**Background**

Oil laboratories judge turbine oils by how long a sample resists oxidation under oxygen. They need a floor-standing bath in which two pressure vessels turn in hot oil while a computer records their pressure. A small firm will build it to order, one machine per laboratory, about 40 a year. It sells as a premium instrument: dependable results come before low cost, but waste isn't accepted.

The firm has a general metal and assembly shop for cutting, machining, forming, welding and wiring, and outside suppliers for casting, moulding, plating, coating, springs and electronics.

**Goals**

- Run tests to ASTM D2272: vessels inclined 30° from horizontal, 100 ± 5 rpm, bath at 150 °C within 0.1 °C.
- Load and remove either vessel by hand; each weighs up to 5 kg with its instrument.
- Record each vessel's pressure while it turns.
- Heat the bath from 20 °C in two hours.
- Give each vessel a place to stand while it is filled and closed with up to 15 N m.
- Run 3,000 hours a year; supports that wear last five years.

**Constraints**

- Vessels, without instruments: 3,450 kPa at 150 °C. Fill: oxygen at 620 kPa, cold, through G1/8.
- About 30 litres of silicone oil per vessel; drain G1/2.
- At most 1,400 wide, 1,200 deep and 1,600 mm high, computer included.
- At most 160 kg without oil and vessels. One person rolls it over a laboratory floor, pushing with 300 N at most.
- 230 V, 50 Hz, single phase, 16 A outlet; about 3 kW.
- It carries an all-in-one computer 370 mm wide and a keyboard 352 × 125 mm, 100 N together.
- A hand caught by a turning valve handle feels no more than 75 N.
- Heat goes off if the oil is too hot or too low. Heating and rotation don't restart by themselves after a stop or a power cut.
- Drips and expanding oil are caught.

---

## What the test asks of the machine

The cold fill sets the working pressure: (620 + 101) × 423/298 + 476 of steam − 101 ≈ 1,400 kPa gauge at 150 °C. The vessel metal has to bear 3,450 kPa.

At the mass limit the machine weighs 160 + 60 of oil + 10 of vessels = 230 kg. By the usual rule three of the four castors carry it, 77 kg each. The castors in the model are rated at 80 kg, too little for an uneven floor, so stronger ones must be bought.

## Fitting two sloping vessels into 1,400 mm

The vessels lie side by side, 216 apart, with their stems toward the user. The tank is 440 × 605 inside. The electrical cabinet stands on the rear deck, above the tank, and the computer shelf hangs on the right.

| Choice | Taken | Rejected | Why |
|---|---|---|---|
| Cabinet | over the tank's rear | beside the casing | with its panel to the front, 710 + 610 + 390 for the shelf = 1,710 wide |
| Drive | one gearmotor above, chain down into the oil | two motors outside the tank wall | two shaft seals under 150 °C oil |
| Vessel coupling | magnet and cone pins | rigid dogs | the motor's 13 N m would press 148 N at the valve knob |
| Pressure signal | rotary joint, still transmitter | transmitter turning with the vessel | needs slip rings, or a battery and radio |

## A drive that lets go of a hand

The motor gives 180 W at 1,400 rpm, or 1.23 N m. Times 15 and 0.7 for the worm, that is 13 N m. Two vessels need an estimated 0.8 N m, so the motor runs near 1,480 rpm and the vessels at 1,480/15 = 98.7 rpm. One 06B chain joins three 15-tooth sprockets.

Each 16 mm spindle runs in two PTFE-lined bushes and carries a cup. Two bronze pins with 90° cones enter countersinks in the vessel's foot; twelve countersinks let them engage at any angle. A 30 N magnet and 24.5 N of weight along the slope hold the vessel down. A jammed vessel climbs the cones at 54.5 × 0.024 × (1 + µ)/(1 − µ) = 1.8 to 2.4 N m, for friction of 0.15 to 0.3. That is at most 28 N at the knob's end, 88 from the axis, and 33 N at its inner edge. An 80 N magnet would keep the knob within 75 N too, but press 116 N on a hand at the inner end of the valve's body, 40 from the axis; so the magnets are bought calibrated to 30 N. With both vessels jammed the motor still has torque to spare.

A V-shaped slide leads the foot down to the cup. At the deck the stem turns in a notch of carbon-filled PTFE, under an estimated 22 N. At 2 × 10⁻⁶ mm³/N m and 0.072 m/s it loses 0.0114 mm³/h, or 171 mm³ in 15,000 hours. Over a length of 29 that lets the 14 mm stem sink about 0.7 mm into the 16 mm notch, which still leaves it clear of the deck.

## Holding oxygen while it turns

The body is 70 outside and 60.3 inside. It is thinnest at the thread relief, 3.35 mm: 3.45 × 60.3/(2 × 3.35) = 31 MPa, low for 316. The end force is 3.45 × 2,856 mm² = 9.9 kN, taken by an M70 × 2 ring.

A quill screwed to the stem's tee turns in two ball bearings inside a still housing. A spring-energised PTFE seal runs on its 10 mm nose, and a vent keeps leakage away from the bearings. A pin in a fork stops the housing from turning, and the fork's funnel finds the pin as the vessel is lowered.

## Sixty litres of oil at 150 °C

Between the two fill marks the tank takes 58 to 62 litres. Heating needs 60 kg × 1.5 kJ/kg K × 130 K = 11.7 MJ; two 1,250 W heaters supply that in 78 minutes, before losses. The propeller measures 88 mm over its blade tips. At 22.5 rev/s in cold oil, and an assumed power number of 0.5, it takes 0.5 × 960 × 22.5³ × 0.088⁵ = 29 W; its motor gives 40 W, and the load is to be measured.

Hot oil stands at 892 at most. A standpipe with its mouth at 900 leads any excess to a 4 litre pan below. A tray under the hood's front catches drips from the vessels.

The hood weighs an estimated 2.8 kg and needs about 4 N m; two 2.5 N m torque hinges give a nominal 5 N m to hold it at any angle; their tolerance and wear are to be tested.

## What each family is made of

At 40 a year no piece repays a mould or die, so pieces are cut, folded or turned. The cost of a machine isn't worked out yet; that needs the suppliers' prices.

| Pieces | Material | Process | What it asks |
|---|---|---|---|
| Trolley, shelf frame | S235 tube | sawn, welded, coated | vents; bath holes drilled after welding |
| Casing, cabinet | DC01 sheet, 1 to 2 | laser, folded, welded | clinch nuts in thin sheet |
| Tank, decks, hood, tray, holders | 304 sheet | laser, folded, welded | visible faces polished |
| Spindles, housings, cups | 304 | turned; ground or reamed fits | simple round forms |
| Vessel body, lid, tee, quill | 316 | turned | thread reliefs on body and quill |
| Closure ring | C45, chromed | turned | doesn't gall on 316 |
| Drive pins | phosphor bronze | turned | press-fit shank |
| Stem guides | PTFE, 25% carbon | sawn, milled | steel sleeves under the screws |
| Transducer housing; head | 6061-T6; brass | turned | bearing seat |
| Window; fascia | polycarbonate; 5052-H32 | routed; laser | flat blanks |

The front trolley rail carries two bath feet of about 550 N, each 94 from the side rail's axis. That gives 52 N m and about 36 MPa at the drilled section.

Gearmotor, chain, bearings, seals, heaters, valves, hinges, castors, switchgear and computer are bought.

## Trips and wiring

Heat and drive each have a contactor that holds itself, so a stop or power cut leaves both off. The stop button, a 175 °C limiter and a float switch at 830 are in series with the heat coil. The stop button, overload relay and hood switch are in series with the drive coil. The contactors break live and neutral to the heaters and the drive motor.

Transducer leads are coiled and plug into a duct on the casing's front. From there they run beside the tank into the cabinet. Heater and probe wires are silicone-covered.

## Building and reaching the inside

1. Weld and coat the trolley and casing; bolt them together.
2. Lower in the insulated tank, then screw in the frame with spindles and cups.
3. Bolt on the rear deck with heaters and gearmotor; close and tension the chain in the open tank.
4. Fit the front deck with stirrer, then the wired cabinet, duct, tray, holders, shelf and hood.

For service, six screws release the front deck. Once both vessels are taken away, the stirrer is unplugged and the hood switch is taken off the deck, it lifts clear of the tank with hood and stirrer and comes out forward. A hatch in the chain guard gives access to the upper sprocket.

## Check against the brief

| Target | Verdict |
|---|---|
| 30°, 100 ± 5 rpm | met by calculation, 98.7 rpm on 50 Hz; the logger counts the drive sprocket's turns |
| 150 °C within 0.1 °C | to be tested |
| 5 kg vessels, loaded by hand | slip torque worked out at 5 kg; vessel with instrument to be weighed, loading to be tested |
| Pressure recorded while turning | provided; seal life to be tested |
| Hot in two hours | 78 minutes without losses; to be tested |
| Standing places, 15 N m | two holders with pegs; to be tested |
| Five years, 15,000 hours | stem guides wear by an estimated 0.7 mm; they, bushes, chain and seals to be tested |
| 3,450 kPa | body 31 MPa; floor, lid, ring and stem joints to be worked out before release; every vessel to be proof tested |
| 30 litres per vessel | met, 29 to 31 cold |
| G1/8 and G1/2 | met: needle valve's inlet G1/8, drain valve G1/2 |
| 1,400 × 1,200 × 1,600 | met: about 1,245 × 1,080 × 1,417, castors turned outward |
| 160 kg | estimated 120; to be weighed |
| 300 N push | about 70 N at 3% rolling resistance; to be tested |
| 16 A, about 3 kW | met, 13.5 A |
| Computer, 100 N | shelf 396 × 418 holds both; load to be tested |
| 75 N at the handle | 33 N by calculation, before friction in cup and stem guide; to be tested |
| Trips, no restart | provided; to be tested |
| Drips and expansion caught | provided, overflow up to the pan's 4 litres; to be tested |

These weak spots stay open:

- The window's slots admit a hand. Nearer the axis the force rises, to about 45 N at the valve's inlet, 54 out, and (30 + 24.5) × 0.024 × 1.3/0.7/0.04 = 61 N at the inner end of its body, 40 out, before friction in cup and stem guide, so it has to be measured; above 75 N a weaker magnet must go in. At low friction a vessel slips at 1.8 N m, against the estimated 0.4 that it needs to turn.
- The transmitter's range ends at 1,600 kPa, so it comes off for proof tests. Relief from overpressure is missed: the vessel has no rupture disc. Each tee must get one, cleaned for oxygen, that bursts above the working 1,400 kPa and below 3,450 kPa and is blanked off for proof tests; its bore and a shielded outlet have to be worked out, and with it the vessel must stay within 5 kg.
- Only 8 mm separates the highest hot oil from the overflow. The level must be worked out with the expansion of the oil that is bought, and the upper fill mark lowered if it reaches 900.
- The front insulation is 25 thick against 50 at the sides; surface temperatures must be measured, and a guard added wherever they can burn.
- On a badly uneven floor two diagonally opposite castors can carry nearly everything, up to 115 kg each against a rating of 80. Castors rated for at least 115 kg must take their place.

I haven't yet put the discs and the stronger castors into the model that follows, and I release no machine for building before they are in.

design.py (build123d, millimetres) builds the pieces and their assembly, and ends with product, the parts list, where each made piece names the folder of its shop programs. Its other words: bodies: what moves as one, the first standing still; joins: how the copies of a body hold; joints: a tree, each at 0 in the pose drawn; stops: copies that meet at the end of a range; loops: pins that close a linkage; couples: gears, screws, belts and cables; springs: their two ends; cables: drawn only; order: each copy with the way it comes from, and how far; show: about six seconds of the product at work; along: threaded on before the wire is fixed; carries: the load of its use; yearly: how many are made in a year; spec: the ratings, loads, sizes and flows of such a product; drives: what moves each axis; tools: tool points with their payload; unit: two parts of one bought reducer or screw. Part 1 of 7:

FILE: design.py
"""Two-station rotating pressure vessel oxidation bath (ASTM D2272) on its trolley, with the logging computer."""
import math

from build123d import *


# ---------------------------------------------------------------- Stock and standard sizes
THIN, SHEET, STOUT, PLATE, THICK = 1, 1.5, 2, 3, 4  # sheet thicknesses
TUBE_W, TUBE_H, TUBE_WALL, TUBE_R = 50, 30, 1.5, 4  # rectangular steel tube
CLEAR = {3: 3.4, 4: 4.5, 5: 5.5, 6: 6.6, 8: 9, 12: 12.2, 14: 14.2}  # clearance holes
OVERSIZE = {4: 7, 5: 9, 6: 10}  # holes under wide washers, for screws between weldments: they float by about 2
TAP_DRILL = {4: 3.3, 5: 4.2, 6: 5, 12: 10.2}
CLINCH_HOLE = {4: 5.4, 5: 6.4, 6: 8.7}  # for self-clinching nuts
STANDOFF_HOLE = {3: 4.2, 5: 7.1}  # for self-clinching standoffs
WASHER_T = 1.6  # ISO 7089, M6 and M8
STUD_HOLE = 8  # over the flange of an M6 weld stud
G18, G18_PITCH, G18_DRILL = 9.728, 0.907, 8.8  # ISO 228 pipe threads
G14, G14_PITCH, G14_DRILL = 13.157, 1.337, 11.8
G12, G12_PITCH = 20.955, 1.814
PRESS = 0.03  # interference of a press fit
VENT = 4  # lets the air out of a tube that is welded shut

# ---------------------------------------------------------------- Trolley
TROLLEY_W, TROLLEY_D, TROLLEY_TOP = 800, 820, 410
RAIL_X, RAIL_Y = (TROLLEY_W - TUBE_W) / 2, (TROLLEY_D - TUBE_W) / 2
BASE_Z, TOP_Z = 117, TROLLEY_TOP - TUBE_H / 2  # middles of the base rails and of the top frame
LEG_Y, LEG_D = 275, 40
LEG_L = TOP_Z - BASE_Z - TUBE_H
CASTOR_Y, CASTOR_SWIVEL = 375, 95
CASTOR_BOSS_D, CASTOR_BOSS_OUT = 22, 2  # welded through both walls of the rail
FOOT_X, FOOT_YS = 281, (-RAIL_Y, 280)  # the four feet of the bath
FOOT_TOP_W, FOOT_SOLE_W, FOOT_SOLE_D, FOOT_LIP, FOOT_BOLT_PITCH = 140, 120, 40, 22, 80
FOOT_HOLE, FOOT_ACCESS = 11, 22  # drilled in the welded trolley; the screws float by 2.5 for the welded casing's feet
FOOT_BOLT_XS = [side * FOOT_X + way * FOOT_BOLT_PITCH / 2 for side in (-1, 1) for way in (-1, 1)]

# ---------------------------------------------------------------- Casing and deck
CASE_W, CASE_FRONT, CASE_BACK, CASE_Z = 710, -410, 305, 490
CASE_Y = (CASE_FRONT + CASE_BACK) / 2
DECK_Z, DECK_LAP, DECK_SKIRT = 940, 5, 30
CASE_TOP = DECK_Z - SHEET
FLOOR_Z = CASE_TOP + PLATE  # top of the rear deck, the cabinet's floor, which stays on when the deck is lifted
DECK_SEAM = 2.5  # between the two, along the cabinet's foot
DRIP_LIP_W, DRIP_LIP_L, DRIP_LIP_ANGLE, DRIP_LIP_RELIEF = 442, 20, 45, 2  # leads oil off the deck, over the tray's back wall
POST_LEG, FLOOR_RIM, PANEL_FLANGE, BACK_PANEL_T = 45, 28, 35, 1.2
PANEL_Z = CASE_Z + 2 * SHEET  # lower edge of the panels, clear of the floor's bends
PANEL_X, PANEL_FRONT, PANEL_BACK = CASE_W / 2 - STOUT, CASE_FRONT + STOUT, CASE_BACK - STOUT  # their outer faces
DECK_SCREW_X, DECK_SCREW_YS = 335, (-385, CASE_Y, 280)
COVER_Y, COVER_Z, COVER_L, COVER_H, COVER_RIM, COVER_OFF = -165, 675, 470, 310, 9, 12
COVER_SCREWS = [(u * 185, v * 130) for u in (-1, 1) for v in (-1, 1)]
BUFFER_D, BUFFER_H, BUFFERS = 16, 8, [(270, 612), (292, 628)]  # on the right rear post
HATCH_L, HATCH_H = 330, 220  # way to the cables behind each cover
MOUTH_W, MOUTH_FRONT, MOUTH_BACK = 410, -367, -156  # opening in the deck; its edges overhang the tank, so that drips fall back
STEM_RELIEF_W, STEM_RELIEF_D = 24, 6  # the mouth's edge stands back under each stem, 5.4 clear of it
CHAIN_SLOT_W, CHAIN_SLOT_Y, CHAIN_SLOT_D, CHAIN_SLOT_LAP = 128, 203, 38, 4  # under the chain guard; wider by the lap in the pan below
LEAD_HOLES = [(-205 + 25 * k, 285) for k in range(3)]  # grommets from the casing into the cabinet
GROMMET_HOLE = 12
PAN_W, PAN_H, FRONT_PAN, REAR_PAN, LEDGE = 434, 26, (-146, 66), (100, 233), 31  # pans under the decks hold the lid's insulation
SLAB_CLEAR, SLAB_HOLE, HEATER_PASS, FLOAT_PASS = 2, 18, 20, 32
RIB_X, RIB_H = 78, 20  # ribs under the stirrer's stool lift its rocking frequency far above the motor's 22.5 Hz

# ---------------------------------------------------------------- Tank, for 58 to 62 litres of cold oil
TANK_W, TANK_FRONT, TANK_BACK, TANK_FLOOR, TANK_RIM, TANK_END_RIM = 440, -370, 235, 620, 32, 15
GASKET_W, GASKET_T, GASKET_GAP, GASKET_OUT, SEAM_GASKET_W = 10, 6, THICK, 4, 24  # sponge between tank and decks, squeezed by a third
TANK_TOP = CASE_TOP - GASKET_GAP
REAR_BOLT_X, REAR_BOLT_YS, PACKER_W, PACKER_L = 244, (115, 215), 18, 130  # the rear deck is bolted through packers and rim to the bearers
BEARER, BEARER_T, BEARER_X = 30, 3, 225  # angles on which the tank hangs
BEARER_L, BEARER_Y = PANEL_BACK - BACK_PANEL_T - PANEL_FRONT - SHEET, CASE_Y + (SHEET - BACK_PANEL_T) / 2
BEARER_Z = TANK_TOP - SHEET
DRAIN_Y, DRAIN_D, DRAIN_SPIGOT, DRAIN_BORE, DRAIN_END, DRAIN_THREAD_L, DRAIN_CORE, DRAIN_PASS = 180, 22, 18, 13, 468, 14, 18, 30
DRAIN_RING = (14.2, 18, 1.5)  # copper, DIN 7603, between the pipe's end and the floor of the valve's socket
DRAIN_STEADY = 23.5  # the casing's floor backs the pipe when the valve is worked
OVERFLOW_Y, OVERFLOW_D, OVERFLOW_WALL, OVERFLOW_TOP, OVERFLOW_END = -230, 18, 1.5, 900, 486  # a standpipe in the mouth, its top 12 under the lid's pans
FILL_MARKS, FILL_MARK_W, FILL_MARK_DEPTH = (843, 858), 1.5, 0.4  # least and most cold oil; with both vessels it stands at 875 to 892 at 150 C
CATCH_W, CATCH_L, CATCH_H, CATCH_RIM, CATCH_T, CATCH_FRONT = 265, 325, 65, 14, 0.7, -275  # EN 631 GN 1/2, under the overflow
RUNNER_L, RUNNER_DROP, RUNNER_FLANGE, RUNNER_LEDGE, RUNNER_PLAY = 200, 9, 18, 17, 1.5  # it slides in from the front, under the casing
WOOL_T, WOOL_FRONT_T, WOOL_BACK_T, WOOL_TOP, WOOL_NOTCH = 50, 25, 40, 890, 35

# ---------------------------------------------------------------- Vessel drive
TILT, STATION_X, SEAT_Y, SEAT_Z = 30, 108, 26, 724  # ASTM D2272: the vessels lie 30 degrees from the horizontal
# On the slope x runs across, v square to the vessels and u along them, from the vessel's foot toward its stem.
SLOPE = Pos(0, SEAT_Y, SEAT_Z) * Rot(90 - TILT, 0, 0)
FRAME_U, FRAME_W, FRAME_TOP_V, FRAME_TOE = -66, 300, 42, -40
FRAME_WINDOW_W, FRAME_WINDOW_H, FRAME_WINDOW_V = 120, 60, -12  # lets the stirred oil through to the probes
PAD_W, PAD_D, PAD_T, PAD_Y = 416, 54, 8, -10  # leads the chain's pull across the floor into the tank's sides
FRAME_Z, FRAME_SCREWS = TANK_FLOOR + PAD_T, [(x, PAD_Y + y) for x in (-35, 35) for y in (-19, 19)]
HOUSING_D, HOUSING_BORE, HOUSING_FROM, HOUSING_TO = 32, 18, -118, -54
HOUSING_FLANGE_D, HOUSING_FLANGE_T, HOUSING_PCD = 60, 6, 47
HOUSING_SCREWS = [(HOUSING_PCD / 2 * math.cos(math.radians(a)), HOUSING_PCD / 2 * math.sin(math.radians(a))) for a in (90, 210, 330)]
BUSH_BORE, BUSH_L, BUSH_FLANGE_D, BUSH_FLANGE_T = 16, 17, 24, 1  # steel-backed PTFE, ISO 3547
END_FLOAT = 0.2  # at each thrust face
JOURNAL_D, SEAT_D, COLLAR_D, COLLAR_T, SPINDLE_END = 15.96, 14.97, 24, 4, -8
SHOULDER_U = HOUSING_TO + BUSH_FLANGE_T + END_FLOAT
KEY_U, KEY_W, KEY_L, KEY_DEPTH = -41, 5, 16, 3  # DIN 6885 A
CROSS_PIN_U, CROSS_PIN_D = -20, 4
CUP_D, CUP_BORE, CUP_RIM, CUP_BACK, CUP_HUB_D, CUP_HUB_END, CUP_HUB_BORE, CUP_VENT = 80, 70.6, 22, -12, 32, -27.5, 15, 8
CUP_FLARE_D, CUP_FLARE_L, FOOT_CHAMFER = 78, 6.4, 3  # together they catch a foot that is 7 off centre
MAGNET_D, MAGNET_T, MAGNET_POCKET, MAGNET_SCREW_SUNK, MAGNET_TAP_L, MAGNET_DRILL_L = 25, 7, 25.2, 1, 6.2, 7.5
DOG_R, DOG_D, DOG_HEAD_D, DOG_LAND, DOG_OUT = 24, 6, 10, 0.8, 4
VANE_W, VANE_L, VANE_U, VANES = 12, 28, -9, 4
CHAIN_PITCH, CHAIN_LINKS, TEETH = 9.525, 118, 15  # ISO 606, 06B-1
CHAIN_U = SHOULDER_U + 2.65
DRIVE_V = math.sqrt((((CHAIN_LINKS - TEETH) * CHAIN_PITCH - 2 * STATION_X) / 2) ** 2 - STATION_X ** 2)
WHEEL_CENTRES = [(-STATION_X, 0), (STATION_X, 0), (0, DRIVE_V)]
BRACKET_U, BRACKET_TOE, BRACKET_W, BRACKET_TOP_V, BRACKET_PASS, TENSION_TRAVEL = -19, 110, 150, 424, 68, 10
GEARBOX_W, GEARBOX_T, GEARBOX_CENTRES, GEARBOX_RATIO, GEARBOX_MOTOR_X = 80, 63, 30, 15, 55  # worm gearbox with 30 mm centres
GEARBOX_NECK, GEARBOX_FLANGE_W, GEARBOX_FLANGE_H, GEARBOX_FLANGE_T = 24, 108, 96, 10  # its flange shuts the bracket's slots
GEARBOX_U = BRACKET_U + THICK + GEARBOX_NECK
GEARBOX_BOLTS = [(x, v) for x in (-44, 44) for v in (-20, 20)]
GUARD_W, GUARD_U, GUARD_TO = 140, -68, 420  # shuts the chain off from the cabinet, and drains into the tank
GUARD_HATCH_V, GUARD_HATCH_W, GUARD_HATCH_H, GUARD_COVER_W, GUARD_COVER_H, GUARD_GASKET_GAP = 362, 104, 66, 138, 90, 1.7
GUARD_STUDS = [(x, GUARD_HATCH_V + v) for x in (-60, 60) for v in (-22, 22)]
SPEED_SCREW_L, SPEED_GAP = 20, 2  # the head of a screw in the drive sprocket's hub passes the speed switch once a turn
SLIDE_V, SLIDE_FROM, SLIDE_FALL, WING = -54, 26, 7, 60  # a V that centres the foot at the cup, and falls away under the closure ring
SLIDE = SLOPE * Pos(0, SLIDE_V, SLIDE_FROM) * Rot(SLIDE_FALL, 0, 0)  # z runs along the V's outer corner
SLIDE_FOOT_AT, SLIDE_FOOT_W, SLIDE_FOOT_H, SLIDE_TAB = 15, 56, 20, 25
GRID_W, GRID_D, GRID_H, GRID_FOOT, GRID_HOLE, GRID_PITCH = 96, 84, 35, 20, 10, 16

# ---------------------------------------------------------------- Stirrer, heaters and probes
STIRRER_Y, STIRRER_D, STIRRER_H, STIRRER_PCD, STIRRER_SPIGOT, STIRRER_STUB = -95, 90, 156, 75, 50, 25
STOOL_H, STOOL_W, STOOL_D, STOOL_FOOT, STOOL_GAP = 50, 106, 104, 26, 3  # closed all round the coupling
STOOL_SCREWS = [(x, y) for x in (-68, 68) for y in (-32, 32)]
STIRRER_SCREWS = [(STIRRER_PCD / 2 * math.cos(math.radians(a)), STIRRER_PCD / 2 * math.sin(math.radians(a))) for a in (45, 135, 225, 315)]
ROD_BORE, ROD_D, ROD_SEAT_L, ROD_FLAT, ROD_FLAT_L, ROD_PASS, ROD_TIP_D = 10, 9.97, 21, 1, 12, 14, 8
COUPLING_D, COUPLING_L, COUPLING_SCREW_Z = 22, 38, 10
COUPLING_Z = DECK_Z + STOOL_H - STIRRER_STUB
PROPELLER_Z, PROPELLER_D, PROPELLER_HUB, BLADE_W, BLADE_ANGLE = 690, 80, 24, 18, 30
HEATER_X, HEATER_Y, HEATER_PITCH, HEATER_D, HEATER_Z, HEATER_TOE = 184, 195, 36, 10, 692, -300  # high enough to be let down and drawn out forward
HEATER_BUSH, HEATER_COLD = 14, 160  # the unheated ends reach 30 below the float; the rest bears 3.3 W/cm2
HEATER_HOLES = [(side * HEATER_X + way * HEATER_PITCH / 2, HEATER_Y) for side in (-1, 1) for way in (-1, 1)]
PT100_AT, LIMITER_AT, FLOAT_AT, HOOD_SWITCH_AT = (-105, 215), (-138, 215), (-118, 172), (-210, -395.75)
BOSS_H, PROBE_BOSS_D, FLOAT_BOSS_D, FLOAT_THREAD, FLOAT_PITCH = 12, 20, 45, 32, 1.5  # probes and float screw in from above
FLOAT_Z = 830  # below this level the heat is off
THERMOMETER_AT, THERMOMETER_FROM, THERMOMETER_TO = (-25, 20), 820, 1240
THERMOMETER_RING = (7.6, 2.4)  # an O-ring on the glass sets its depth

# ---------------------------------------------------------------- Hood and drip tray
HOOD_W, HOOD_V, HINGE_U, HOOD_L, HOOD_FLANGE, HOOD_GAP, HOOD_OPENS = 454, 112, 438, 213, 20, 1, 100
HOOD = SLOPE * Pos(0, HOOD_V, HINGE_U)  # on the roof under the hinge: y rises from the roof, z runs to the ridge
HOOD_RISE = HOOD.position.Z - DECK_Z
SADDLE_L = 170
HINGE_X, HINGE_RISE, HINGE_PITCH = 195, 6.5, 30  # next to the cheeks, where the roof is stiff
HINGE_SCREWS = [(x + way * HINGE_PITCH / 2, HINGE_PITCH / 2) for x in (-HINGE_X, HINGE_X) for way in (-1, 1)]
STOP_PIN_D, STOP_PIN_L, STOP_PIN_R, STOP_PIN_ANGLE = 10, 8, 94, 113  # inside each cheek, so far round from the roof
STOP_FINGER_X, STOP_FOOT, STOP_DEPTH, STOP_CLEAR = 221, 70, 34, 2.5  # the fingers that catch these pins
WINDOW_T, WINDOW_INSET, WINDOW_H, WINDOW_SLOT, WINDOW_HOLE = 4, 4, 236, 80, 9  # the holes let the warm pane grow
WINDOW_SCREWS = [(x, y) for x in (-215, 215) for y in (-35, -122, -209)]
FLAG_W, FLAG_Z, FLAG_TAB, FLAG_REACH, FLAG_GAP = 24, 960, 25, 22, 3  # carries the hood switch's magnet, inside the left cheek
ACTUATOR_D, ACTUATOR_T = 16, 6
HANDLE_AT, HANDLE_PITCH, HANDLE_H, HANDLE_BAR = (-117, 190), 100, 45, 14  # on the left cheek
TRAY_FRONT, TRAY_BACK, TRAY_H = -602, -418, 67
TRAY_BACK_H = 47  # the back wall passes under the deck's lip
TRAY_Z = DECK_Z + HOOD_GAP - TRAY_H
TRAY_DRAIN_AT, TRAY_BOSS_D, TRAY_BOSS_L, TRAY_HOLE = (46, -575), 16, 10, 8
GUSSET_X, GUSSET_L, GUSSET_TIP, GUSSET_FLANGE, GUSSET_HOLE_IN, GUSSET_HOLES = 224, 155, 6, 28, 16, (45, 125)
GUIDE_Y, GUIDE_W, GUIDE_D, GUIDE_H, GUIDE_NOTCH, GUIDE_SCREW_X = -397, 55, 25, 30, 16, 19
LINER_D, LINER_WALL = 8, 1.5  # sleeves in guides and window: the screws clamp on steel, since plastics creep
FORK_W, FORK_V, FORK_FROM, FORK_TO, FORK_FOOT = 100, -100, 566, 644, 25  # it lies below the circle that the valve sweeps
FORK_SLOT, FORK_SLOT_FROM, FORK_THROAT, FORK_MOUTH = 7, 582, 600, 96  # its funnel catches a stay pin that is 25 degrees off
RACK_X, RACK_Y, RACK_W, RACK_D, RACK_H, RACK_SLOT, RACK_SOLE = 263, -398, 40, 20, 62, 12, 10
RACK_ROD_D, RACK_SEAT_D, RACK_ROD_X, RACK_ROD_Z, RACK_ROD_L, RACK_END_H, RACK_END_T = 10, 9.95, 13, 52, 200, 35, 8
RACK_PIN_L, RACK_PIN_DEPTH = 16, 14  # a pin into the deck keeps it from turning
RACK_BAR_W, RACK_BAR_L, RACK_BAR_T, RACK_BAR_EDGE = 20, 100, 8, 6  # stiffens the deck under it

# ---------------------------------------------------------------- Duct and holders
DUCT_W, DUCT_D, DUCT_Z, DUCT_H, DUCT_SLOPE, DUCT_EAR, DUCT_EAR_Z = 370, 40, 600, 61, 25, 20, 22
DUCT_FACE_H = DUCT_H - DUCT_D * math.tan(math.radians(DUCT_SLOPE))
DUCT_SCREW_X, SOCKET_X, SOCKET_HOLE = DUCT_W / 2 + 11, 104, 16.2
DUCT_LEADS = [(-20, DUCT_Z + 11), (20, DUCT_Z + 11)]  # grommets in the front panel
HOLDER_X, HOLDER_W, HOLDER_D, HOLDER_FROM, HOLDER_TO, HOLDER_BOLT_ZS = 326, 148, 143, 425, 643, (565, 600)
HOLDER_TRAY_Z, HOLDER_TRAY_H, HOLDER_CHEEK_TOP, HOLDER_HEEL, HOLDER_EYE, HOLDER_EYE_D = 488, 30, 548, 25, (-38, 468), 8
HOLDER_TOP_Z, HOLDER_TOP_RIM, HOLDER_HOLE, HOLDER_REACH, HOLDER_SEAT_Z = 635, 14, 72, 80, 525
HOLDER_POST_D, HOLDER_POST_AT, PEG_D = 10, (60, -18), 16
HOLDER_POSTS = [(way * HOLDER_POST_AT[0], HOLDER_POST_AT[1]) for way in (-1, 1)]
POST_TAP_L, POST_DRILL_L = 11, 14
PEG_OUT, PEG_PLATE_L, PEG_PLATE_W, PEG_PLATE_T = 10, 70, 28, 8

# ---------------------------------------------------------------- Pressure vessel, ASTM D2272; heights from its foot
VESSEL_D, VESSEL_BORE, VESSEL_FLOOR, VESSEL_H, VESSEL_PITCH, VESSEL_CORE = 70, 60.3, 20, 138, 2, 67
DOG_HOLE, DOG_HOLE_DEPTH, DOG_HOLES, DOG_SINK = 7, 11, 12, 12.2  # the countersinks all but meet, so that the pins enter at any angle
KEEPER_D, KEEPER_T = 30, 6
LID_SPIGOT_D, LID_SPIGOT_L, LID_D, LID_T, LID_BOSS_D, LID_BOSS_L = 60.2, 10, 67, 10, 22, 20
LID_GROOVE_D, LID_GROOVE_W = 55.5, 4  # O-ring 55 x 3
RING_D, RING_FROM, RING_TO, RING_BORE, RING_HOLE, RING_HOLE_DEPTH, RING_HOLES = 84, 122, 160, 40, 6, 5, 4
RING_TOP_HOLE, RING_TOP_R, RING_TOP_DEPTH = 8, 30, 5
RELIEF_W, RING_RELIEF_D, HEAD_RELIEF_D, QUILL_RELIEF_W, QUILL_CORE = 4, 71, 32.6, 2.15, 11  # thread reliefs
STEM_D, STEM_BORE, STEM_SOCKET = 14, 6.4, 10
TEE_D, TEE_FROM, TEE_TO, TEE_PORT_U, VALVE_REACH = 32, 512, 560, 533, 88
TEE_FLAT, TEE_FLAT_W, PORT_DEPTH, VALVE_IN = 14, 16, 11, 9.7  # ISO 7-1 Rp1/4: the valve's taper is tight 9.7 deep
INLET_THREAD = (16, 24)  # G1/8 in the valve's inlet, for the oxygen hose's nipple and its bonded seal
PORT_THREAD_L, PORT_DRILL_L, SIDE_DRILL_L = 14, 17, 13.5  # of the G1/4 ports
PORT_SEAT_D, PORT_SEAT_DEPTH = 18, 1.5  # O-ring 14 x 2
STEM_FROM, STEM_TO = VESSEL_H + LID_T + LID_BOSS_L - STEM_SOCKET, TEE_FROM + STEM_SOCKET
DISC_D, DISC_T, BEAKER_D, BEAKER_H, BEAKER_WALL = 59, 2, 59, 90, 2  # 175 mL beaker
LID_VENT_D, LID_VENT_R, SPRING_D, SPRING_WIRE, SPRING_FREE = 3.2, 9.5, 36, 1.4, 24
SPRING_Z = VESSEL_FLOOR + 2 * DISC_T + BEAKER_H
SPRING_L = VESSEL_H - LID_SPIGOT_L - SPRING_Z

# ---------------------------------------------------------------- Rotary transducer; heights from the vessel's foot
UNION_D, UNION_FROM, UNION_TO, UNION_LIP_BORE = 56, 569, 658, 24
BEARING_BORE, BEARING_D, BEARING_SEAT, BEARING_W, BEARING_U, SPACER_D, SPACER_BORE, SPACER_L = 12, 28, 28.01, 8, 573, 16, 12.2, 20  # 6001 C3; the outer rings slide in
QUILL_JOURNAL = 12.005  # k5
OUTER_SPACER_D = 27.8  # as long as the inner one, so that the head doesn't load the balls
CIRCLIP_U, CIRCLIP_GROOVE_D, CIRCLIP_GROOVE_W = BEARING_U + 2 * BEARING_W + SPACER_L, 11.5, 1.1  # DIN 471
QUILL_COLLAR_D, QUILL_COLLAR_L, QUILL_FLATS, QUILL_THREAD_L = 22, 8, 19, 12
QUILL_WAY, QUILL_STEP_U, QUILL_BORE = 5.5, 592, 4.5  # the stepped passage
NOSE_D, NOSE_BORE, NOSE_END = 9.98, 10.5, 628  # the nose touches nothing but the seal
SEAL_U, SEAL_D, SEAL_W, SEAL_ROOM = 618, 16, 5, 5.2  # spring-energised PTFE rotary seal 10 x 16 x 5
LEAK_U, LEAK_HOLE, LEAK_GROOVE_D, RETAINER_BORE, RETAINER_RECESS = 611.5, 2, 26.5, 10.5, 5  # what passes the seal leaves before the bearings
HEAD_THREAD, HEAD_PITCH, HEAD_THREAD_L, HEAD_SKIRT_D, HEAD_PIN_R, HEAD_PIN_D, HEAD_PIN_DEPTH = 32, 1.5, 14, 27.9, 11.5, 3, 4
UNION_RIM = UNION_TO - 0.5  # the head stands proud, so that the sensor seats on it and its O-ring
STAY_U, STAY_L, STAY_DEPTH = 590, 100, 10  # the pin that keeps the housing from turning
SENSOR_D, SENSOR_H, SENSOR_CAP_H, SENSOR_LEAD_U = 42, 54, 14, 690
SENSOR_NECK, SENSOR_BASE_H, SENSOR_FLATS = 36, 14, 38  # the collar with the lead turns on the neck until the cap clamps it
LEAD_D, LEAD_COIL_D, LEAD_PITCH = 4, 10, 7  # the transducers' coiled leads

# ---------------------------------------------------------------- Cabinet
CABINET_W, CABINET_FRONT, CABINET_BACK, CABINET_H, KNEE_H, LEAN = 610, 85, 303, 475, 337, 27
BROW_Y = CABINET_FRONT + (CABINET_H - KNEE_H) * math.tan(math.radians(LEAN))
CABINET_FLANGE, CABINET_SCREW_X, CABINET_SCREW_YS = 26, 290, (125, 265)
BACK_SCREWS = [(x, h) for x in (-291, 291) for h in (55, 237, 420)]
FASCIA_W, FASCIA_H, FASCIA_S, FASCIA_LAP = 510, 128, 78, 15  # s: up the slope from the knee
KNEE = Plane((0, CABINET_FRONT, KNEE_H), (1, 0, 0), (0, -math.cos(math.radians(LEAN)), math.sin(math.radians(LEAN))))
FASCIA = Pos(0, 0, FLOOR_Z) * KNEE.location * Pos(0, FASCIA_S, STOUT)  # middle of its front face
FASCIA_SCREWS = [(x, y) for x in (-248, 0, 248) for y in (-57, 57)]
ROW = 25  # the two rows of lamps and buttons, above and below the middle
LAMP_XS = (-181, -140, -99)
BUTTONS_AT, RESET_AT = [(-57, ROW), (3, ROW), (128, 0), (-27, -ROW)], (167, -ROW)  # start heat, start drive, stop heat, stop drive
ROCKER_X, CONTROLLER_X, STOP_X = -219, 79, 218
ROCKER_CUT, CONTROLLER_CUT, STOP_HOLE = (22.2, 30.4), 45.5, 22.3
ISOLATOR_Y, ISOLATOR_H, STIRRER_LEAD_AT = 187, 335, (-66, 295)
ISOLATOR_SCREWS = [(u * 18, v * 18) for u in (-1, 1) for v in (-1, 1)]
FAN_AT, FAN_SLOT, FAN_PITCH = (150, 350), 5, 9
LOUVRE_AT, LOUVRE_L, LOUVRE_ROWS = (-150, 170), 90, 10
INLET_AT, INLET_CUT = (-240, 70), (32.4, 24.8)  # IEC 60320 C20
COMPUTER_LEAD_AT, USB_AT, USB_THREAD = (225, 45), (258, 45), 22
CHASSIS_W, CHASSIS_H, CHASSIS_OFF, CHASSIS_FOOT = 200, 246, 16, 24
CHASSIS = Plane((-178, CABINET_FRONT + SHEET, FLOOR_Z + 180), (-1, 0, 0), (0, 1, 0)).location  # seen from behind
CHASSIS_STUDS = [(x, y) for x in (-80, 80) for y in (-136, 136)]
DIN_Y, DIN_L, DIN_SCREW_X, MODULE_H = 75, 190, 88, 84  # EN 60715 rail 35 x 7.5
MODULES = {"fuse": (78, 8, 1), "breaker": (55, 36, 2), "heat": (18, 36, 5), "motor": (-19, 36, 5), "overload": (-49, 22.5, 3),
           "limiter": (-72, 22.5, 4)}  # place, width, clamps above and as many below
TERMINAL_RAIL = Plane((45, CABINET_FRONT + SHEET, FLOOR_Z + 280), (-1, 0, 0), (0, 1, 0))  # on the front wall, over the gearbox
TERMINAL_RAIL_L, BLOCK_PITCH = 200, 19
BLOCKS = {"earth": (57, 30, 5), **{name: (32 - k * BLOCK_PITCH, 18, 3) for k, name in enumerate(("L", "N", "switched L", "switched N", "24 V", "0 V"))}}
SUPPLY_AT, RELAY_AT, BOARD_AT = (52, -22), (55, -88), (-46, -58)
BOARD_L, BOARD_W, BOARD_T, BOARD_OFF = 96, 80, 1.6, 10
BOARD_PORTS = {"status": (-30, 31), "bath": (14, 31), "sensor 1": (-31, -31), "sensor 2": (-17, -31), "speed": (0, -31), "supply": (26, -31), "usb": (-46, 2)}
BOARD_HOLES = [(u * (BOARD_L / 2 - 4), v * (BOARD_W / 2 - 4)) for u in (-1, 1) for v in (-1, 1)]

# ---------------------------------------------------------------- Computer shelf
SHELF_Z, SHELF_FROM, SHELF_TO, SHELF_FRONT, SHELF_BACK, SHELF_RIM = 934, 394, 790, -342, 76, 14
SHELF_POST_YS, SHELF_POST_Z, ARM_L, ARM_H = (-290, 43), 100, 340, 40
SHELF_POST_X = (TROLLEY_W + TUBE_H) / 2
SLEEVE_D, SLEEVE_WALL = 14, 1.5  # welded through the tubes and ground flush, so that the bolts don't crush them; each lets its bolt float by 1.5
KEYBOARD_AT, KEYBOARD_W, KEYBOARD_D, KEY_PITCH, TRACKBALL_AT = (598, -275), 352, 125, 19, (144, -15)
MONITOR_AT, MONITOR_W, MONITOR_H, MONITOR_RISE, MONITOR_LEAN = (595, -150), 370, 285, 140, 30
SCREEN_W, SCREEN_H, SCREEN_UP = 246, 184, 52
SPEAKER_AT, SPEAKER_D, POWER_KEY_AT = (154, 68), 30, (-162, 38)

X, Y, Z = Vector(1, 0, 0), Vector(0, 1, 0), Vector(0, 0, 1)
ON = (Align.CENTER, Align.CENTER, Align.MIN)
SIN, COS = math.sin(math.radians(TILT)), math.cos(math.radians(TILT))


# ================================================================ Features that many pieces share
def level(z):
    """Sketch plane in x and y, facing up."""
    return Plane.XY.offset(z)


def side(x):
    """Sketch plane in y and z, facing right."""
    return Plane.YZ.offset(x)


def front(y):
    """Sketch plane in x and z, facing the front."""
    return Plane.XZ.offset(-y)


def rect(x0, x1, y0, y1, r=0):
    return [(x0, y0, r), (x1, y0, r), (x1, y1, r), (x0, y1, r)]


def centred(x, y, w, h, r=0):
    return rect(x - w / 2, x + w / 2, y - h / 2, y + h / 2, r)


def mirrored(half):
    """A whole outline from its right half, given from the bottom up."""
    return half + [(-p[0], *p[1:]) for p in reversed(half)]


def prism(plane, outline, depth, mode=Mode.ADD):
    """Extrudes an outline along the plane's normal; a third number at a corner is its radius."""
    with BuildSketch(plane) as face:
        Polygon(*[p[:2] for p in outline], align=None)
        for x, y, *radius in outline:
            if any(radius):
                fillet(face.vertices().sort_by_distance((x, y, 0))[0], *radius)
    extrude(face.sketch, depth, dir=plane.z_dir, mode=mode)


def cut_out(plane, outline, reach=5):
    prism(plane.offset(-reach), outline, 2 * reach, Mode.SUBTRACT)


def pierce(plane, centres, d, reach=5):
    with BuildSketch(plane) as holes:
        with Locations(*centres):
            Circle(d / 2)
    extrude(holes.sketch, reach, both=True, mode=Mode.SUBTRACT)


def slot(plane, centres, length, width, rotation=0, reach=5):
    with BuildSketch(plane) as slots:
        with Locations(*centres):
            SlotOverall(length, width, rotation)
    extrude(slots.sketch, reach, both=True, mode=Mode.SUBTRACT)


def bend_radius(t):
    return t if t < PLATE else t + 1


def setback(t, angle=90):
    """From the sharp outer corner of a bend to where the bend begins."""
    return (bend_radius(t) + t) * math.tan(math.radians(angle / 2))


def fold(a, b, out, up, t, leg, angle=90, wider=0):
    """Folds a flange from a sheet that runs along `out`, toward `up`. The line from a to b is the bend's sharp outer
    corner; `leg` is the flange's height from there, or its outline (along the bend from a, height)."""
    a, b, r, back = Vector(a), Vector(b), bend_radius(t), setback(t, angle)
    length, along = (b - a).length, (b - a).normalized()
    section = Plane(a, out, out.cross(up))
    way = section.z_dir.dot(along)
    prism(section.offset(-way * back), rect(-back, t, 0, t), way * (length + 2 * back), Mode.SUBTRACT)
    with BuildSketch(section) as bend:
        with Locations((-back, r + t)):
            Circle(r + t)
            Circle(r, mode=Mode.SUBTRACT)
        tip = Vector(back, 0).rotate(Axis.Z, angle)
        Polygon((-back, r + t), (-back, -t), (tip.X + t, -t), (tip.X + t, tip.Y - t / math.tan(math.radians(angle))), align=None, mode=Mode.INTERSECT)
    extrude(bend.sketch, length, dir=along)
    rise = out * math.cos(math.radians(angle)) + up * math.sin(math.radians(angle))
    inward = up * math.cos(math.radians(angle)) - out * math.sin(math.radians(angle))
    flange = Plane(a, along, along.cross(rise))
    outline = leg if isinstance(leg, list) else rect(-wider, length + wider, back, leg)
    prism(flange, outline, t * flange.z_dir.dot(inward))


def pan(x0, x1, y0, y1, t, rim, up, edges=(X, Y, -X, -Y), wider=0):
    """A sheet with its outer face on z = 0 and rims folded toward `up` at the edges that face the ways given."""
    prism(Plane.XY, rect(x0, x1, y0, y1), t * up.Z)
    left, right, near, far = [setback(t) * (way in edges) for way in (-X, X, -Y, Y)]
    for out in edges:
        if out.X:
            x = x1 if out.X > 0 else x0
            fold((x, y0 + near, 0), (x, y1 - far, 0), out, up, t, rim, wider=wider)
        else:
            y = y1 if out.Y > 0 else y0
            fold((x0 + left, y, 0), (x1 - right, y, 0), out, up, t, rim, wider=wider)


def formed(plane, line, t, width):
    """A strip with parallel bends, centred on the plane. The metal lies left of the line, which runs through its sharp corners."""
    points = [Vector(*p) for p in line]
    ways = [(q - p).normalized() for p, q in zip(points, points[1:])]
    near, far = [], []
    for p, before, after in zip(points, ways[:1] + ways, ways + ways[-1:]):
        q = p + Z.cross(before + after) * (t / (1 + before.dot(after)))
        turn, r = before.cross(after).Z, bend_radius(t)
        radii = (0, 0) if abs(turn) < 0.01 else (r + t, r) if turn > 0 else (r, r + t)
        near.append((p.X, p.Y, radii[0]))
        far.insert(0, (q.X, q.Y, radii[1]))
    prism(plane.offset(-width / 2), near + far, width)


def hat(w, h, foot, t):
    """Line for formed(): a hat section w x h outside that stands on two feet."""
    return [(-w / 2 - foot, 0), (t - w / 2, 0), (t - w / 2, h - t), (w / 2 - t, h - t), (w / 2 - t, 0), (w / 2 + foot, 0)]


def turned(*outline, mode=Mode.ADD):
    """Revolves a closed outline of (diameter, z) about z; a third number at a corner is its chamfer."""
    with BuildSketch(Plane.XZ) as section:
        Polygon(*[(p[0] / 2, p[1]) for p in outline], align=None)
        for d, z, *edge in outline:
            if edge:
                chamfer(section.vertices().sort_by_distance((d / 2, z, 0))[0], *edge)
    revolve(section.sketch, Axis.Z, mode=mode)


def drilled(at, way, d, depth):
    """A blind hole that ends in the drill's point."""
    point = d / 2 / math.tan(math.radians(59))
    with Locations(Plane(at, z_dir=way)):
        Cylinder(d / 2, depth, align=ON, mode=Mode.SUBTRACT)
        with Locations((0, 0, depth)):
            Cone(d / 2, 0, point, align=ON, mode=Mode.SUBTRACT)


def rod(plane, d, start, end, mode=Mode.ADD):
    with Locations(plane.offset(min(start, end))):
        Cylinder(d / 2, abs(end - start), align=ON, mode=mode)


def hexagon(plane, flats, start, end, mode=Mode.ADD):
    with BuildSketch(plane.offset(start)) as face:
        RegularPolygon(flats / 2, 6, major_radius=False)
    extrude(face.sketch, end - start, mode=mode)


def tube(length, w=TUBE_W, h=TUBE_H):
    """Rectangular tube along x, about the origin."""
    prism(side(-length / 2), centred(0, 0, w, h, TUBE_R), length)
    prism(side(-length / 2), centred(0, 0, w - 2 * TUBE_WALL, h - 2 * TUBE_WALL, TUBE_R - TUBE_WALL), length, Mode.SUBTRACT)


def on_slope(v, u):
    """y and z of a point on the slope."""
    return SEAT_Y + v * SIN - u * COS, SEAT_Z + v * COS + u * SIN


def v_at(z, u):
    """Where a plane square to the vessels meets the height z."""
    return (z - SEAT_Z - u * SIN) / COS


def across_slope(u):
    """Sketch plane in x and v, facing the vessels' stems."""
    return Plane(SLOPE).offset(u)


# ================================================================ Trolley: MIG welded from tube, then powder coated
def base_rail(shelf_bolts):
    with BuildPart() as rail:
        tube(TROLLEY_D - 2 * STOUT)
        pierce(Plane.XY, [(-CASTOR_Y, 0), (CASTOR_Y, 0)], CASTOR_BOSS_D, TUBE_H)
        if shelf_bolts:
            pierce(Plane.XZ, [(y, 0) for y in SHELF_POST_YS], SLEEVE_D, TUBE_W)
    return rail.part


def make_left_base_rail():
    return base_rail(shelf_bolts=False)


def make_right_base_rail():
    return base_rail(shelf_bolts=True)


def make_castor_boss():
    """Tapped M12 for the castor's stem; its top is ground flush with the rail."""
    with BuildPart() as boss:
        turned((12, -CASTOR_BOSS_OUT), (CASTOR_BOSS_D, -CASTOR_BOSS_OUT, 0.5), (CASTOR_BOSS_D, TUBE_H), (12, TUBE_H))
    return boss.part


def make_rail_cap():
    with BuildPart() as cap:
        prism(Plane.XY, centred(0, 0, TUBE_W, TUBE_H, TUBE_R), STOUT)
    return cap.part


def make_leg():
    with BuildPart() as leg:
        tube(LEG_L, h=LEG_D)
        pierce(level(LEG_D / 2), [(0, 0)], VENT)
    return leg.part


def make_cross_rail():
    with BuildPart() as rail:
        tube(TROLLEY_W - 2 * TUBE_W)
        pierce(level(-TUBE_H / 2), [(0, 0)], VENT)
    return rail.part


def foot_holes():
    """The screws pass through the lower wall and bear inside the upper one."""
    pierce(level(TUBE_H / 2), [(x, 0) for x in FOOT_BOLT_XS], FOOT_HOLE)
    pierce(level(-TUBE_H / 2), [(x, 0) for x in FOOT_BOLT_XS], FOOT_ACCESS)


def make_bearer_rail():
    with BuildPart() as rail:
        tube(TROLLEY_W - 2 * TUBE_W)
        foot_holes()
    return rail.part


def mitred_tube(length):
    """A side of the top frame, long toward -y."""
    tube(length)
    for way in (-1, 1):
        end = way * length / 2
        cut_out(Plane.XY, [(end, -TUBE_W / 2), (end, TUBE_W / 2), (end - way * TUBE_W, TUBE_W / 2)], TUBE_H)


def make_front_rail():
    with BuildPart() as rail:
        mitred_tube(TROLLEY_W)
        foot_holes()
    return rail.part


def make_back_rail():
    with BuildPart() as rail:
        mitred_tube(TROLLEY_W)
    return rail.part


def make_left_rail():
    with BuildPart() as rail:
        mitred_tube(TROLLEY_D)
    return rail.part


def make_right_rail():
    with BuildPart() as rail:
        mitred_tube(TROLLEY_D)
        pierce(Plane.XZ, [(y, 0) for y in SHELF_POST_YS], SLEEVE_D, TUBE_W)
    return rail.part


# ================================================================ Casing: folded steel, spot welded, then powder coated
def make_bath_foot():
    h, back, face = CASE_Z - TROLLEY_TOP, setback(PLATE), -FOOT_SOLE_D / 2
    sole, top = FOOT_SOLE_W / 2, FOOT_TOP_W / 2
    with BuildPart() as foot:
        prism(front(face), mirrored([(sole, back), (top, h - back)]), -PLATE)
        fold((-sole, face, 0), (sole, face, 0), -Z, Y, PLATE, FOOT_SOLE_D)
        fold((-top, face, h), (top, face, h), Z, Y, PLATE, FOOT_LIP)
        pierce(Plane.XY, [(-FOOT_BOLT_PITCH / 2, 0), (FOOT_BOLT_PITCH / 2, 0)], CLINCH_HOLE[6])
    return foot.part


def make_casing_floor():
    """Its rims lie between the posts, against the panels."""
    w, d, back = PANEL_X + SHEET, (PANEL_BACK - PANEL_FRONT) / 2 + SHEET, setback(SHEET)
    with BuildPart() as floor:
        prism(Plane.XY, centred(0, 0, 2 * (w - back), 2 * (d - back)), SHEET)
        for way in (-1, 1):
            fold((POST_LEG - w, way * d, 0), (w - POST_LEG, way * d, 0), way * Y, Z, SHEET, FLOOR_RIM)
            fold((way * w, POST_LEG - d, 0), (way * w, d - POST_LEG, 0), way * X, Z, SHEET, FLOOR_RIM)
        pierce(Plane.XY, [(0, DRAIN_Y - CASE_Y)], DRAIN_STEADY)
        pierce(Plane.XY, [(0, OVERFLOW_Y - CASE_Y)], DRAIN_PASS)
    return floor.part


def make_pan_runner():
    """Spot welded under the casing's floor at z = 0; its ledge, toward -x, carries the catch pan's rim"""
    with BuildPart() as runner:
        formed(Plane.XZ, [(RUNNER_FLANGE, 0), (0, 0), (0, -RUNNER_DROP), (-RUNNER_LEDGE, -RUNNER_DROP)], THIN, RUNNER_L)
    return runner.part


def corner_post(way, bolts=()):
    """An angle with its corner on the z axis; one leg faces the front, the other to the right (way 1) or left."""
    h = CASE_TOP - CASE_Z
    with BuildPart() as post:
        prism(Plane.XZ, rect(-way * POST_LEG, 0, 0, h), -STOUT)
        fold((0, 0, 0), (0, 0, h), way * X, Y, STOUT, POST_LEG)
        for z in bolts:
            pierce(Plane.XZ, [(way * (HOLDER_X - CASE_W / 2), z - CASE_Z)], CLEAR[6])
    return post.part


def make_back_post():
    return corner_post(1)


def make_left_post():
    return corner_post(-1, HOLDER_BOLT_ZS)


def make_right_post():
    return corner_post(1, HOLDER_BOLT_ZS)


GUSSET_SCREWS = [(way * (GUSSET_X - GUSSET_HOLE_IN), TRAY_Z - down) for way in (-1, 1) for down in GUSSET_HOLES]
DUCT_SCREWS = [(way * DUCT_SCREW_X, DUCT_Z + DUCT_EAR_Z) for way in (-1, 1)]
HOLDER_BOLTS = [(way * HOLDER_X, z) for way in (-1, 1) for z in HOLDER_BOLT_ZS]


def make_front_panel():
    with BuildPart() as panel:
        prism(Plane.XZ, rect(STOUT - PANEL_X, PANEL_X - STOUT, PANEL_Z, CASE_TOP), -SHEET)
        pierce(Plane.XZ, GUSSET_SCREWS, CLINCH_HOLE[5])
        pierce(Plane.XZ, DUCT_SCREWS, CLINCH_HOLE[4])
        pierce(Plane.XZ, HOLDER_BOLTS, CLINCH_HOLE[6])
        pierce(Plane.XZ, DUCT_LEADS, GROMMET_HOLE)
    return panel.part


def make_back_panel():
    with BuildPart() as panel:
        prism(Plane.XZ, rect(STOUT - PANEL_X, PANEL_X - STOUT, PANEL_Z, CASE_TOP), BACK_PANEL_T)
    return panel.part


def side_panel(way):
    near, far = PANEL_FRONT + STOUT, PANEL_BACK - STOUT
    with BuildPart() as panel:
        prism(Plane.YZ, rect(near, far, PANEL_Z, CASE_TOP), -way * SHEET)
        fold((0, near, CASE_TOP), (0, far, CASE_TOP), Z, -way * X, SHEET, PANEL_FLANGE)
        pierce(level(CASE_TOP), [(way * (DECK_SCREW_X - PANEL_X), y) for y in DECK_SCREW_YS], CLINCH_HOLE[5])
        cut_out(Plane.YZ, centred(COVER_Y, COVER_Z, HATCH_L, HATCH_H, 15))
        pierce(Plane.YZ, [(COVER_Y + u, COVER_Z + v) for u, v in COVER_SCREWS], STANDOFF_HOLE[5])
    return panel.part


def make_left_panel():
    return side_panel(-1)


def make_right_panel():
    return side_panel(1)


def make_side_cover():
    with BuildPart() as cover:
        pan(-COVER_L / 2, COVER_L / 2, -COVER_H / 2, COVER_H / 2, THIN, COVER_RIM, -Z)
        pierce(Plane.XY, COVER_SCREWS, CLEAR[5])
    return cover.part


def bearer_holes(way):
    return [(way * (y - BEARER_Y), REAR_BOLT_X - BEARER_X) for y in REAR_BOLT_YS]


def tank_bearer(way):
    """A rolled angle along x, with its corner on the axis; the rear deck is bolted to it."""
    t = BEARER_T
    with BuildPart() as bearer:
        prism(side(-BEARER_L / 2), [(0, 0), (BEARER, 0), (BEARER, t), (t, t), (t, BEARER), (0, BEARER)], BEARER_L)
        pierce(Plane.XY, bearer_holes(way), CLINCH_HOLE[6])
    return bearer.part


def make_left_bearer():
    return tank_bearer(-1)


def make_right_bearer():
    return tank_bearer(1)


# ================================================================ Tank: TIG welded stainless steel
TANK_H = TANK_TOP - TANK_FLOOR
TANK_L, TANK_Y = TANK_BACK - TANK_FRONT, (TANK_FRONT + TANK_BACK) / 2
REAR_BOLTS = [(way * REAR_BOLT_X, y) for way in (-1, 1) for y in REAR_BOLT_YS]


def make_tank_trough():
    w, rim, top = TANK_W / 2 + SHEET, TANK_W / 2 + TANK_RIM, TANK_H - SHEET
    with BuildPart() as trough:
        formed(front(TANK_Y), [(-rim, top), (-w, top), (-w, -SHEET), (w, -SHEET), (w, top), (rim, top)], SHEET, TANK_L)
        pierce(Plane.XY, [(0, DRAIN_Y)], DRAIN_SPIGOT + 0.3)
        pierce(Plane.XY, [(0, OVERFLOW_Y)], OVERFLOW_D + 0.3)
        pierce(level(TANK_H), REAR_BOLTS, OVERSIZE[6])
    return trough.part


def make_tank_end():
    w, corner = TANK_W / 2 + SHEET, setback(SHEET)
    with BuildPart() as end:
        prism(Plane.XZ, mirrored([(w, -SHEET, corner), (w, TANK_H)]), SHEET)
        fold((-w, 0, TANK_H), (w, 0, TANK_H), Z, -Y, SHEET, TANK_END_RIM, wider=TANK_RIM - SHEET)  # the rim's corners are welded up
    return end.part


def make_drain_pipe():
    """Its G1/2 end takes the drain valve; its face squeezes a copper ring in the valve's socket."""
    end = DRAIN_END - TANK_FLOOR
    relief = end + DRAIN_THREAD_L
    with BuildPart() as pipe:
        turned((DRAIN_BORE, end), (G12, end, 1), (G12, relief), (DRAIN_CORE, relief), (DRAIN_CORE, relief + RELIEF_W), (DRAIN_D, relief + RELIEF_W),
               (DRAIN_D, -SHEET), (DRAIN_SPIGOT, -SHEET), (DRAIN_SPIGOT, 0), (DRAIN_BORE, 0))
    return pipe.part


def make_overflow_pipe():
    """Welded through the tank's floor; the cold oil is filled to between its two grooves."""
    root, half = OVERFLOW_D - 2 * FILL_MARK_DEPTH, FILL_MARK_W / 2
    with BuildPart() as pipe:
        rod(Plane.XY, OVERFLOW_D, OVERFLOW_END, OVERFLOW_TOP)
        rod(Plane.XY, OVERFLOW_D - 2 * OVERFLOW_WALL, OVERFLOW_END, OVERFLOW_TOP, Mode.SUBTRACT)
        for z in FILL_MARKS:
            turned((root, z - half), (OVERFLOW_D, z - half), (OVERFLOW_D, z + half), (root, z + half), mode=Mode.SUBTRACT)
    return pipe.part


def make_frame_pad():
    """Welded to the tank's floor, and tapped M6."""
    with BuildPart() as pad:
        prism(Plane.XY, centred(0, PAD_Y, PAD_W, PAD_D, 5), PAD_T)
        pierce(Plane.XY, FRAME_SCREWS, 6, PAD_T)
    return pad.part

def make_spindle_frame():
    heel = on_slope(v_at(FRAME_Z, FRAME_U), FRAME_U)
    with BuildPart() as frame:
        formed(Plane.YZ, [(FRAME_TOE, FRAME_Z), heel, on_slope(FRAME_TOP_V, FRAME_U)], THICK, FRAME_W)
        pierce(level(FRAME_Z), FRAME_SCREWS, CLEAR[6])
        cut_out(across_slope(FRAME_U), centred(0, FRAME_WINDOW_V, FRAME_WINDOW_W, FRAME_WINDOW_H, 10))
        for x in (-STATION_X, STATION_X):
            pierce(across_slope(FRAME_U), [(x, 0)], HOUSING_D + 0.3)
            pierce(across_slope(FRAME_U), [(x + dx, v) for dx, v in HOUSING_SCREWS], 4)
    return frame.part


SLIDE_PITCH = math.radians(TILT - SLIDE_FALL)


def make_loading_slide():
    """A right-angled V along z, which leads the vessel's foot into its carriage; its far end is cut to the tank's front, and welded to it."""
    back, lean = setback(SHEET), math.tan(SLIDE_PITCH) / math.sqrt(2)
    length = (SLIDE.position.Y - TANK_FRONT) / math.cos(SLIDE_PITCH) + (math.sqrt(2) - 1) * back * math.tan(SLIDE_PITCH)
    tip = length + (WING - back) * lean
    with BuildPart() as slide:
        prism(Plane.XZ, [(back, 0), (WING, 0, 3), (WING, tip), (back, length)], -SHEET)
        fold((0, 0, 0), (0, 0, length), -X, Y, SHEET, [(0, back), (length, back), (tip, WING), (0, WING, 3)])
    return slide.part


def make_slide_foot():
    """Its notch carries the slide's lower end."""
    face = Plane(SLIDE).offset(SLIDE_FOOT_AT)
    top, corner = face.from_local_coords((0, SLIDE_FOOT_H)), face.origin
    heel = corner.Y - (corner.Z - TANK_FLOOR) * math.tan(SLIDE_PITCH)
    with BuildPart() as foot:
        formed(Plane.YZ, [(heel - SLIDE_TAB, TANK_FLOOR), (heel, TANK_FLOOR), (top.Y, top.Z)], STOUT, SLIDE_FOOT_W)
        cut_out(face, [(0, 0), (WING, WING), (-WING, WING)])
    return foot.part


def make_guard_grid():
    with BuildPart() as grid:
        formed(Plane.XZ, hat(GRID_W, GRID_H, GRID_FOOT, SHEET), SHEET, GRID_D)
        pierce(level(GRID_H), [(i * GRID_PITCH, k * GRID_PITCH) for i in range(-2, 3) for k in range(-2, 3)], GRID_HOLE)
    return grid.part


def make_rim_gasket():
    """Sponge strip on the tank's rim, mitred and bonded at the corners."""
    w, d = TANK_W + 2 * GASKET_OUT, TANK_L + 2 * GASKET_OUT
    with BuildPart() as gasket:
        prism(Plane.XY, centred(0, 0, w + 2 * GASKET_W, d + 2 * GASKET_W), GASKET_T)
        cut_out(Plane.XY, centred(0, 0, w, d), GASKET_T)
    return gasket.part


# ================================================================ Spindles and carriages; z is u
def make_bearing_housing():
    flange = FRAME_U - HOUSING_FLANGE_T
    with BuildPart() as housing:
        turned((HOUSING_BORE, HOUSING_FROM, 1), (HOUSING_D, HOUSING_FROM, 0.5), (HOUSING_D, flange), (HOUSING_FLANGE_D, flange, 0.5),
               (HOUSING_FLANGE_D, FRAME_U, 0.5), (HOUSING_D, FRAME_U), (HOUSING_D, HOUSING_TO, 1), (HOUSING_BORE, HOUSING_TO, 1))
        pierce(level(FRAME_U), HOUSING_SCREWS, CLEAR[4], HOUSING_FLANGE_T)
    return housing.part


def make_spindle():
    """Ground where it runs in the bushes, and tapped M4 at its end for the magnet."""
    collar = HOUSING_FROM - BUSH_FLANGE_T - END_FLOAT
    with BuildPart() as spindle:
        turned((0, collar - COLLAR_T), (COLLAR_D, collar - COLLAR_T, 0.5), (COLLAR_D, collar), (JOURNAL_D, collar), (JOURNAL_D, SHOULDER_U),
               (SEAT_D, SHOULDER_U), (SEAT_D, SPINDLE_END, 1), (0, SPINDLE_END))
        drilled((0, 0, SPINDLE_END), -Z, TAP_DRILL[4], MAGNET_DRILL_L)
        rod(level(SPINDLE_END), 4, -MAGNET_TAP_L, 0, Mode.SUBTRACT)
        slot(side(CUP_HUB_BORE / 2), [(0, KEY_U)], KEY_L, KEY_W, 90, KEY_DEPTH)
        pierce(Plane.XZ, [(0, CROSS_PIN_U)], CROSS_PIN_D, SEAT_D)
    return spindle.part


def make_carriage():
    pocket = -MAGNET_T
    with BuildPart() as cup:
        turned((CUP_HUB_BORE, CUP_HUB_END, 0.5), (CUP_HUB_D, CUP_HUB_END, 0.5), (CUP_HUB_D, CUP_BACK), (CUP_D, CUP_BACK, 1), (CUP_D, CUP_RIM, 0.5),
               (CUP_FLARE_D, CUP_RIM), (CUP_BORE, CUP_RIM - CUP_FLARE_L), (CUP_BORE, 0), (MAGNET_POCKET, 0, 0.5), (MAGNET_POCKET, pocket), (CUP_HUB_BORE, pocket))
        pierce(level(CUP_BACK / 2), [(-DOG_R, 0), (DOG_R, 0)], DOG_D, -CUP_BACK / 2)
        pierce(level(CUP_BACK / 2), [(0, -DOG_R), (0, DOG_R)], CUP_VENT, -CUP_BACK / 2)  # the oil escapes as the vessel enters
        pierce(Plane.XZ, [(0, CROSS_PIN_U)], CROSS_PIN_D, CUP_HUB_D)
    return cup.part


def make_drive_pin():
    """Pressed in up to its head. Its cone finds the nearest countersink, and lifts a jammed vessel off the magnet; bronze doesn't gall on the foot."""
    shank, tip = DOG_D + PRESS, DOG_HEAD_D - 2 * (DOG_OUT - DOG_LAND)
    with BuildPart() as pin:
        turned((0, CUP_BACK), (shank, CUP_BACK, 0.5), (shank, 0), (DOG_HEAD_D, 0), (DOG_HEAD_D, DOG_LAND), (tip, DOG_OUT), (0, DOG_OUT))
    return pin.part
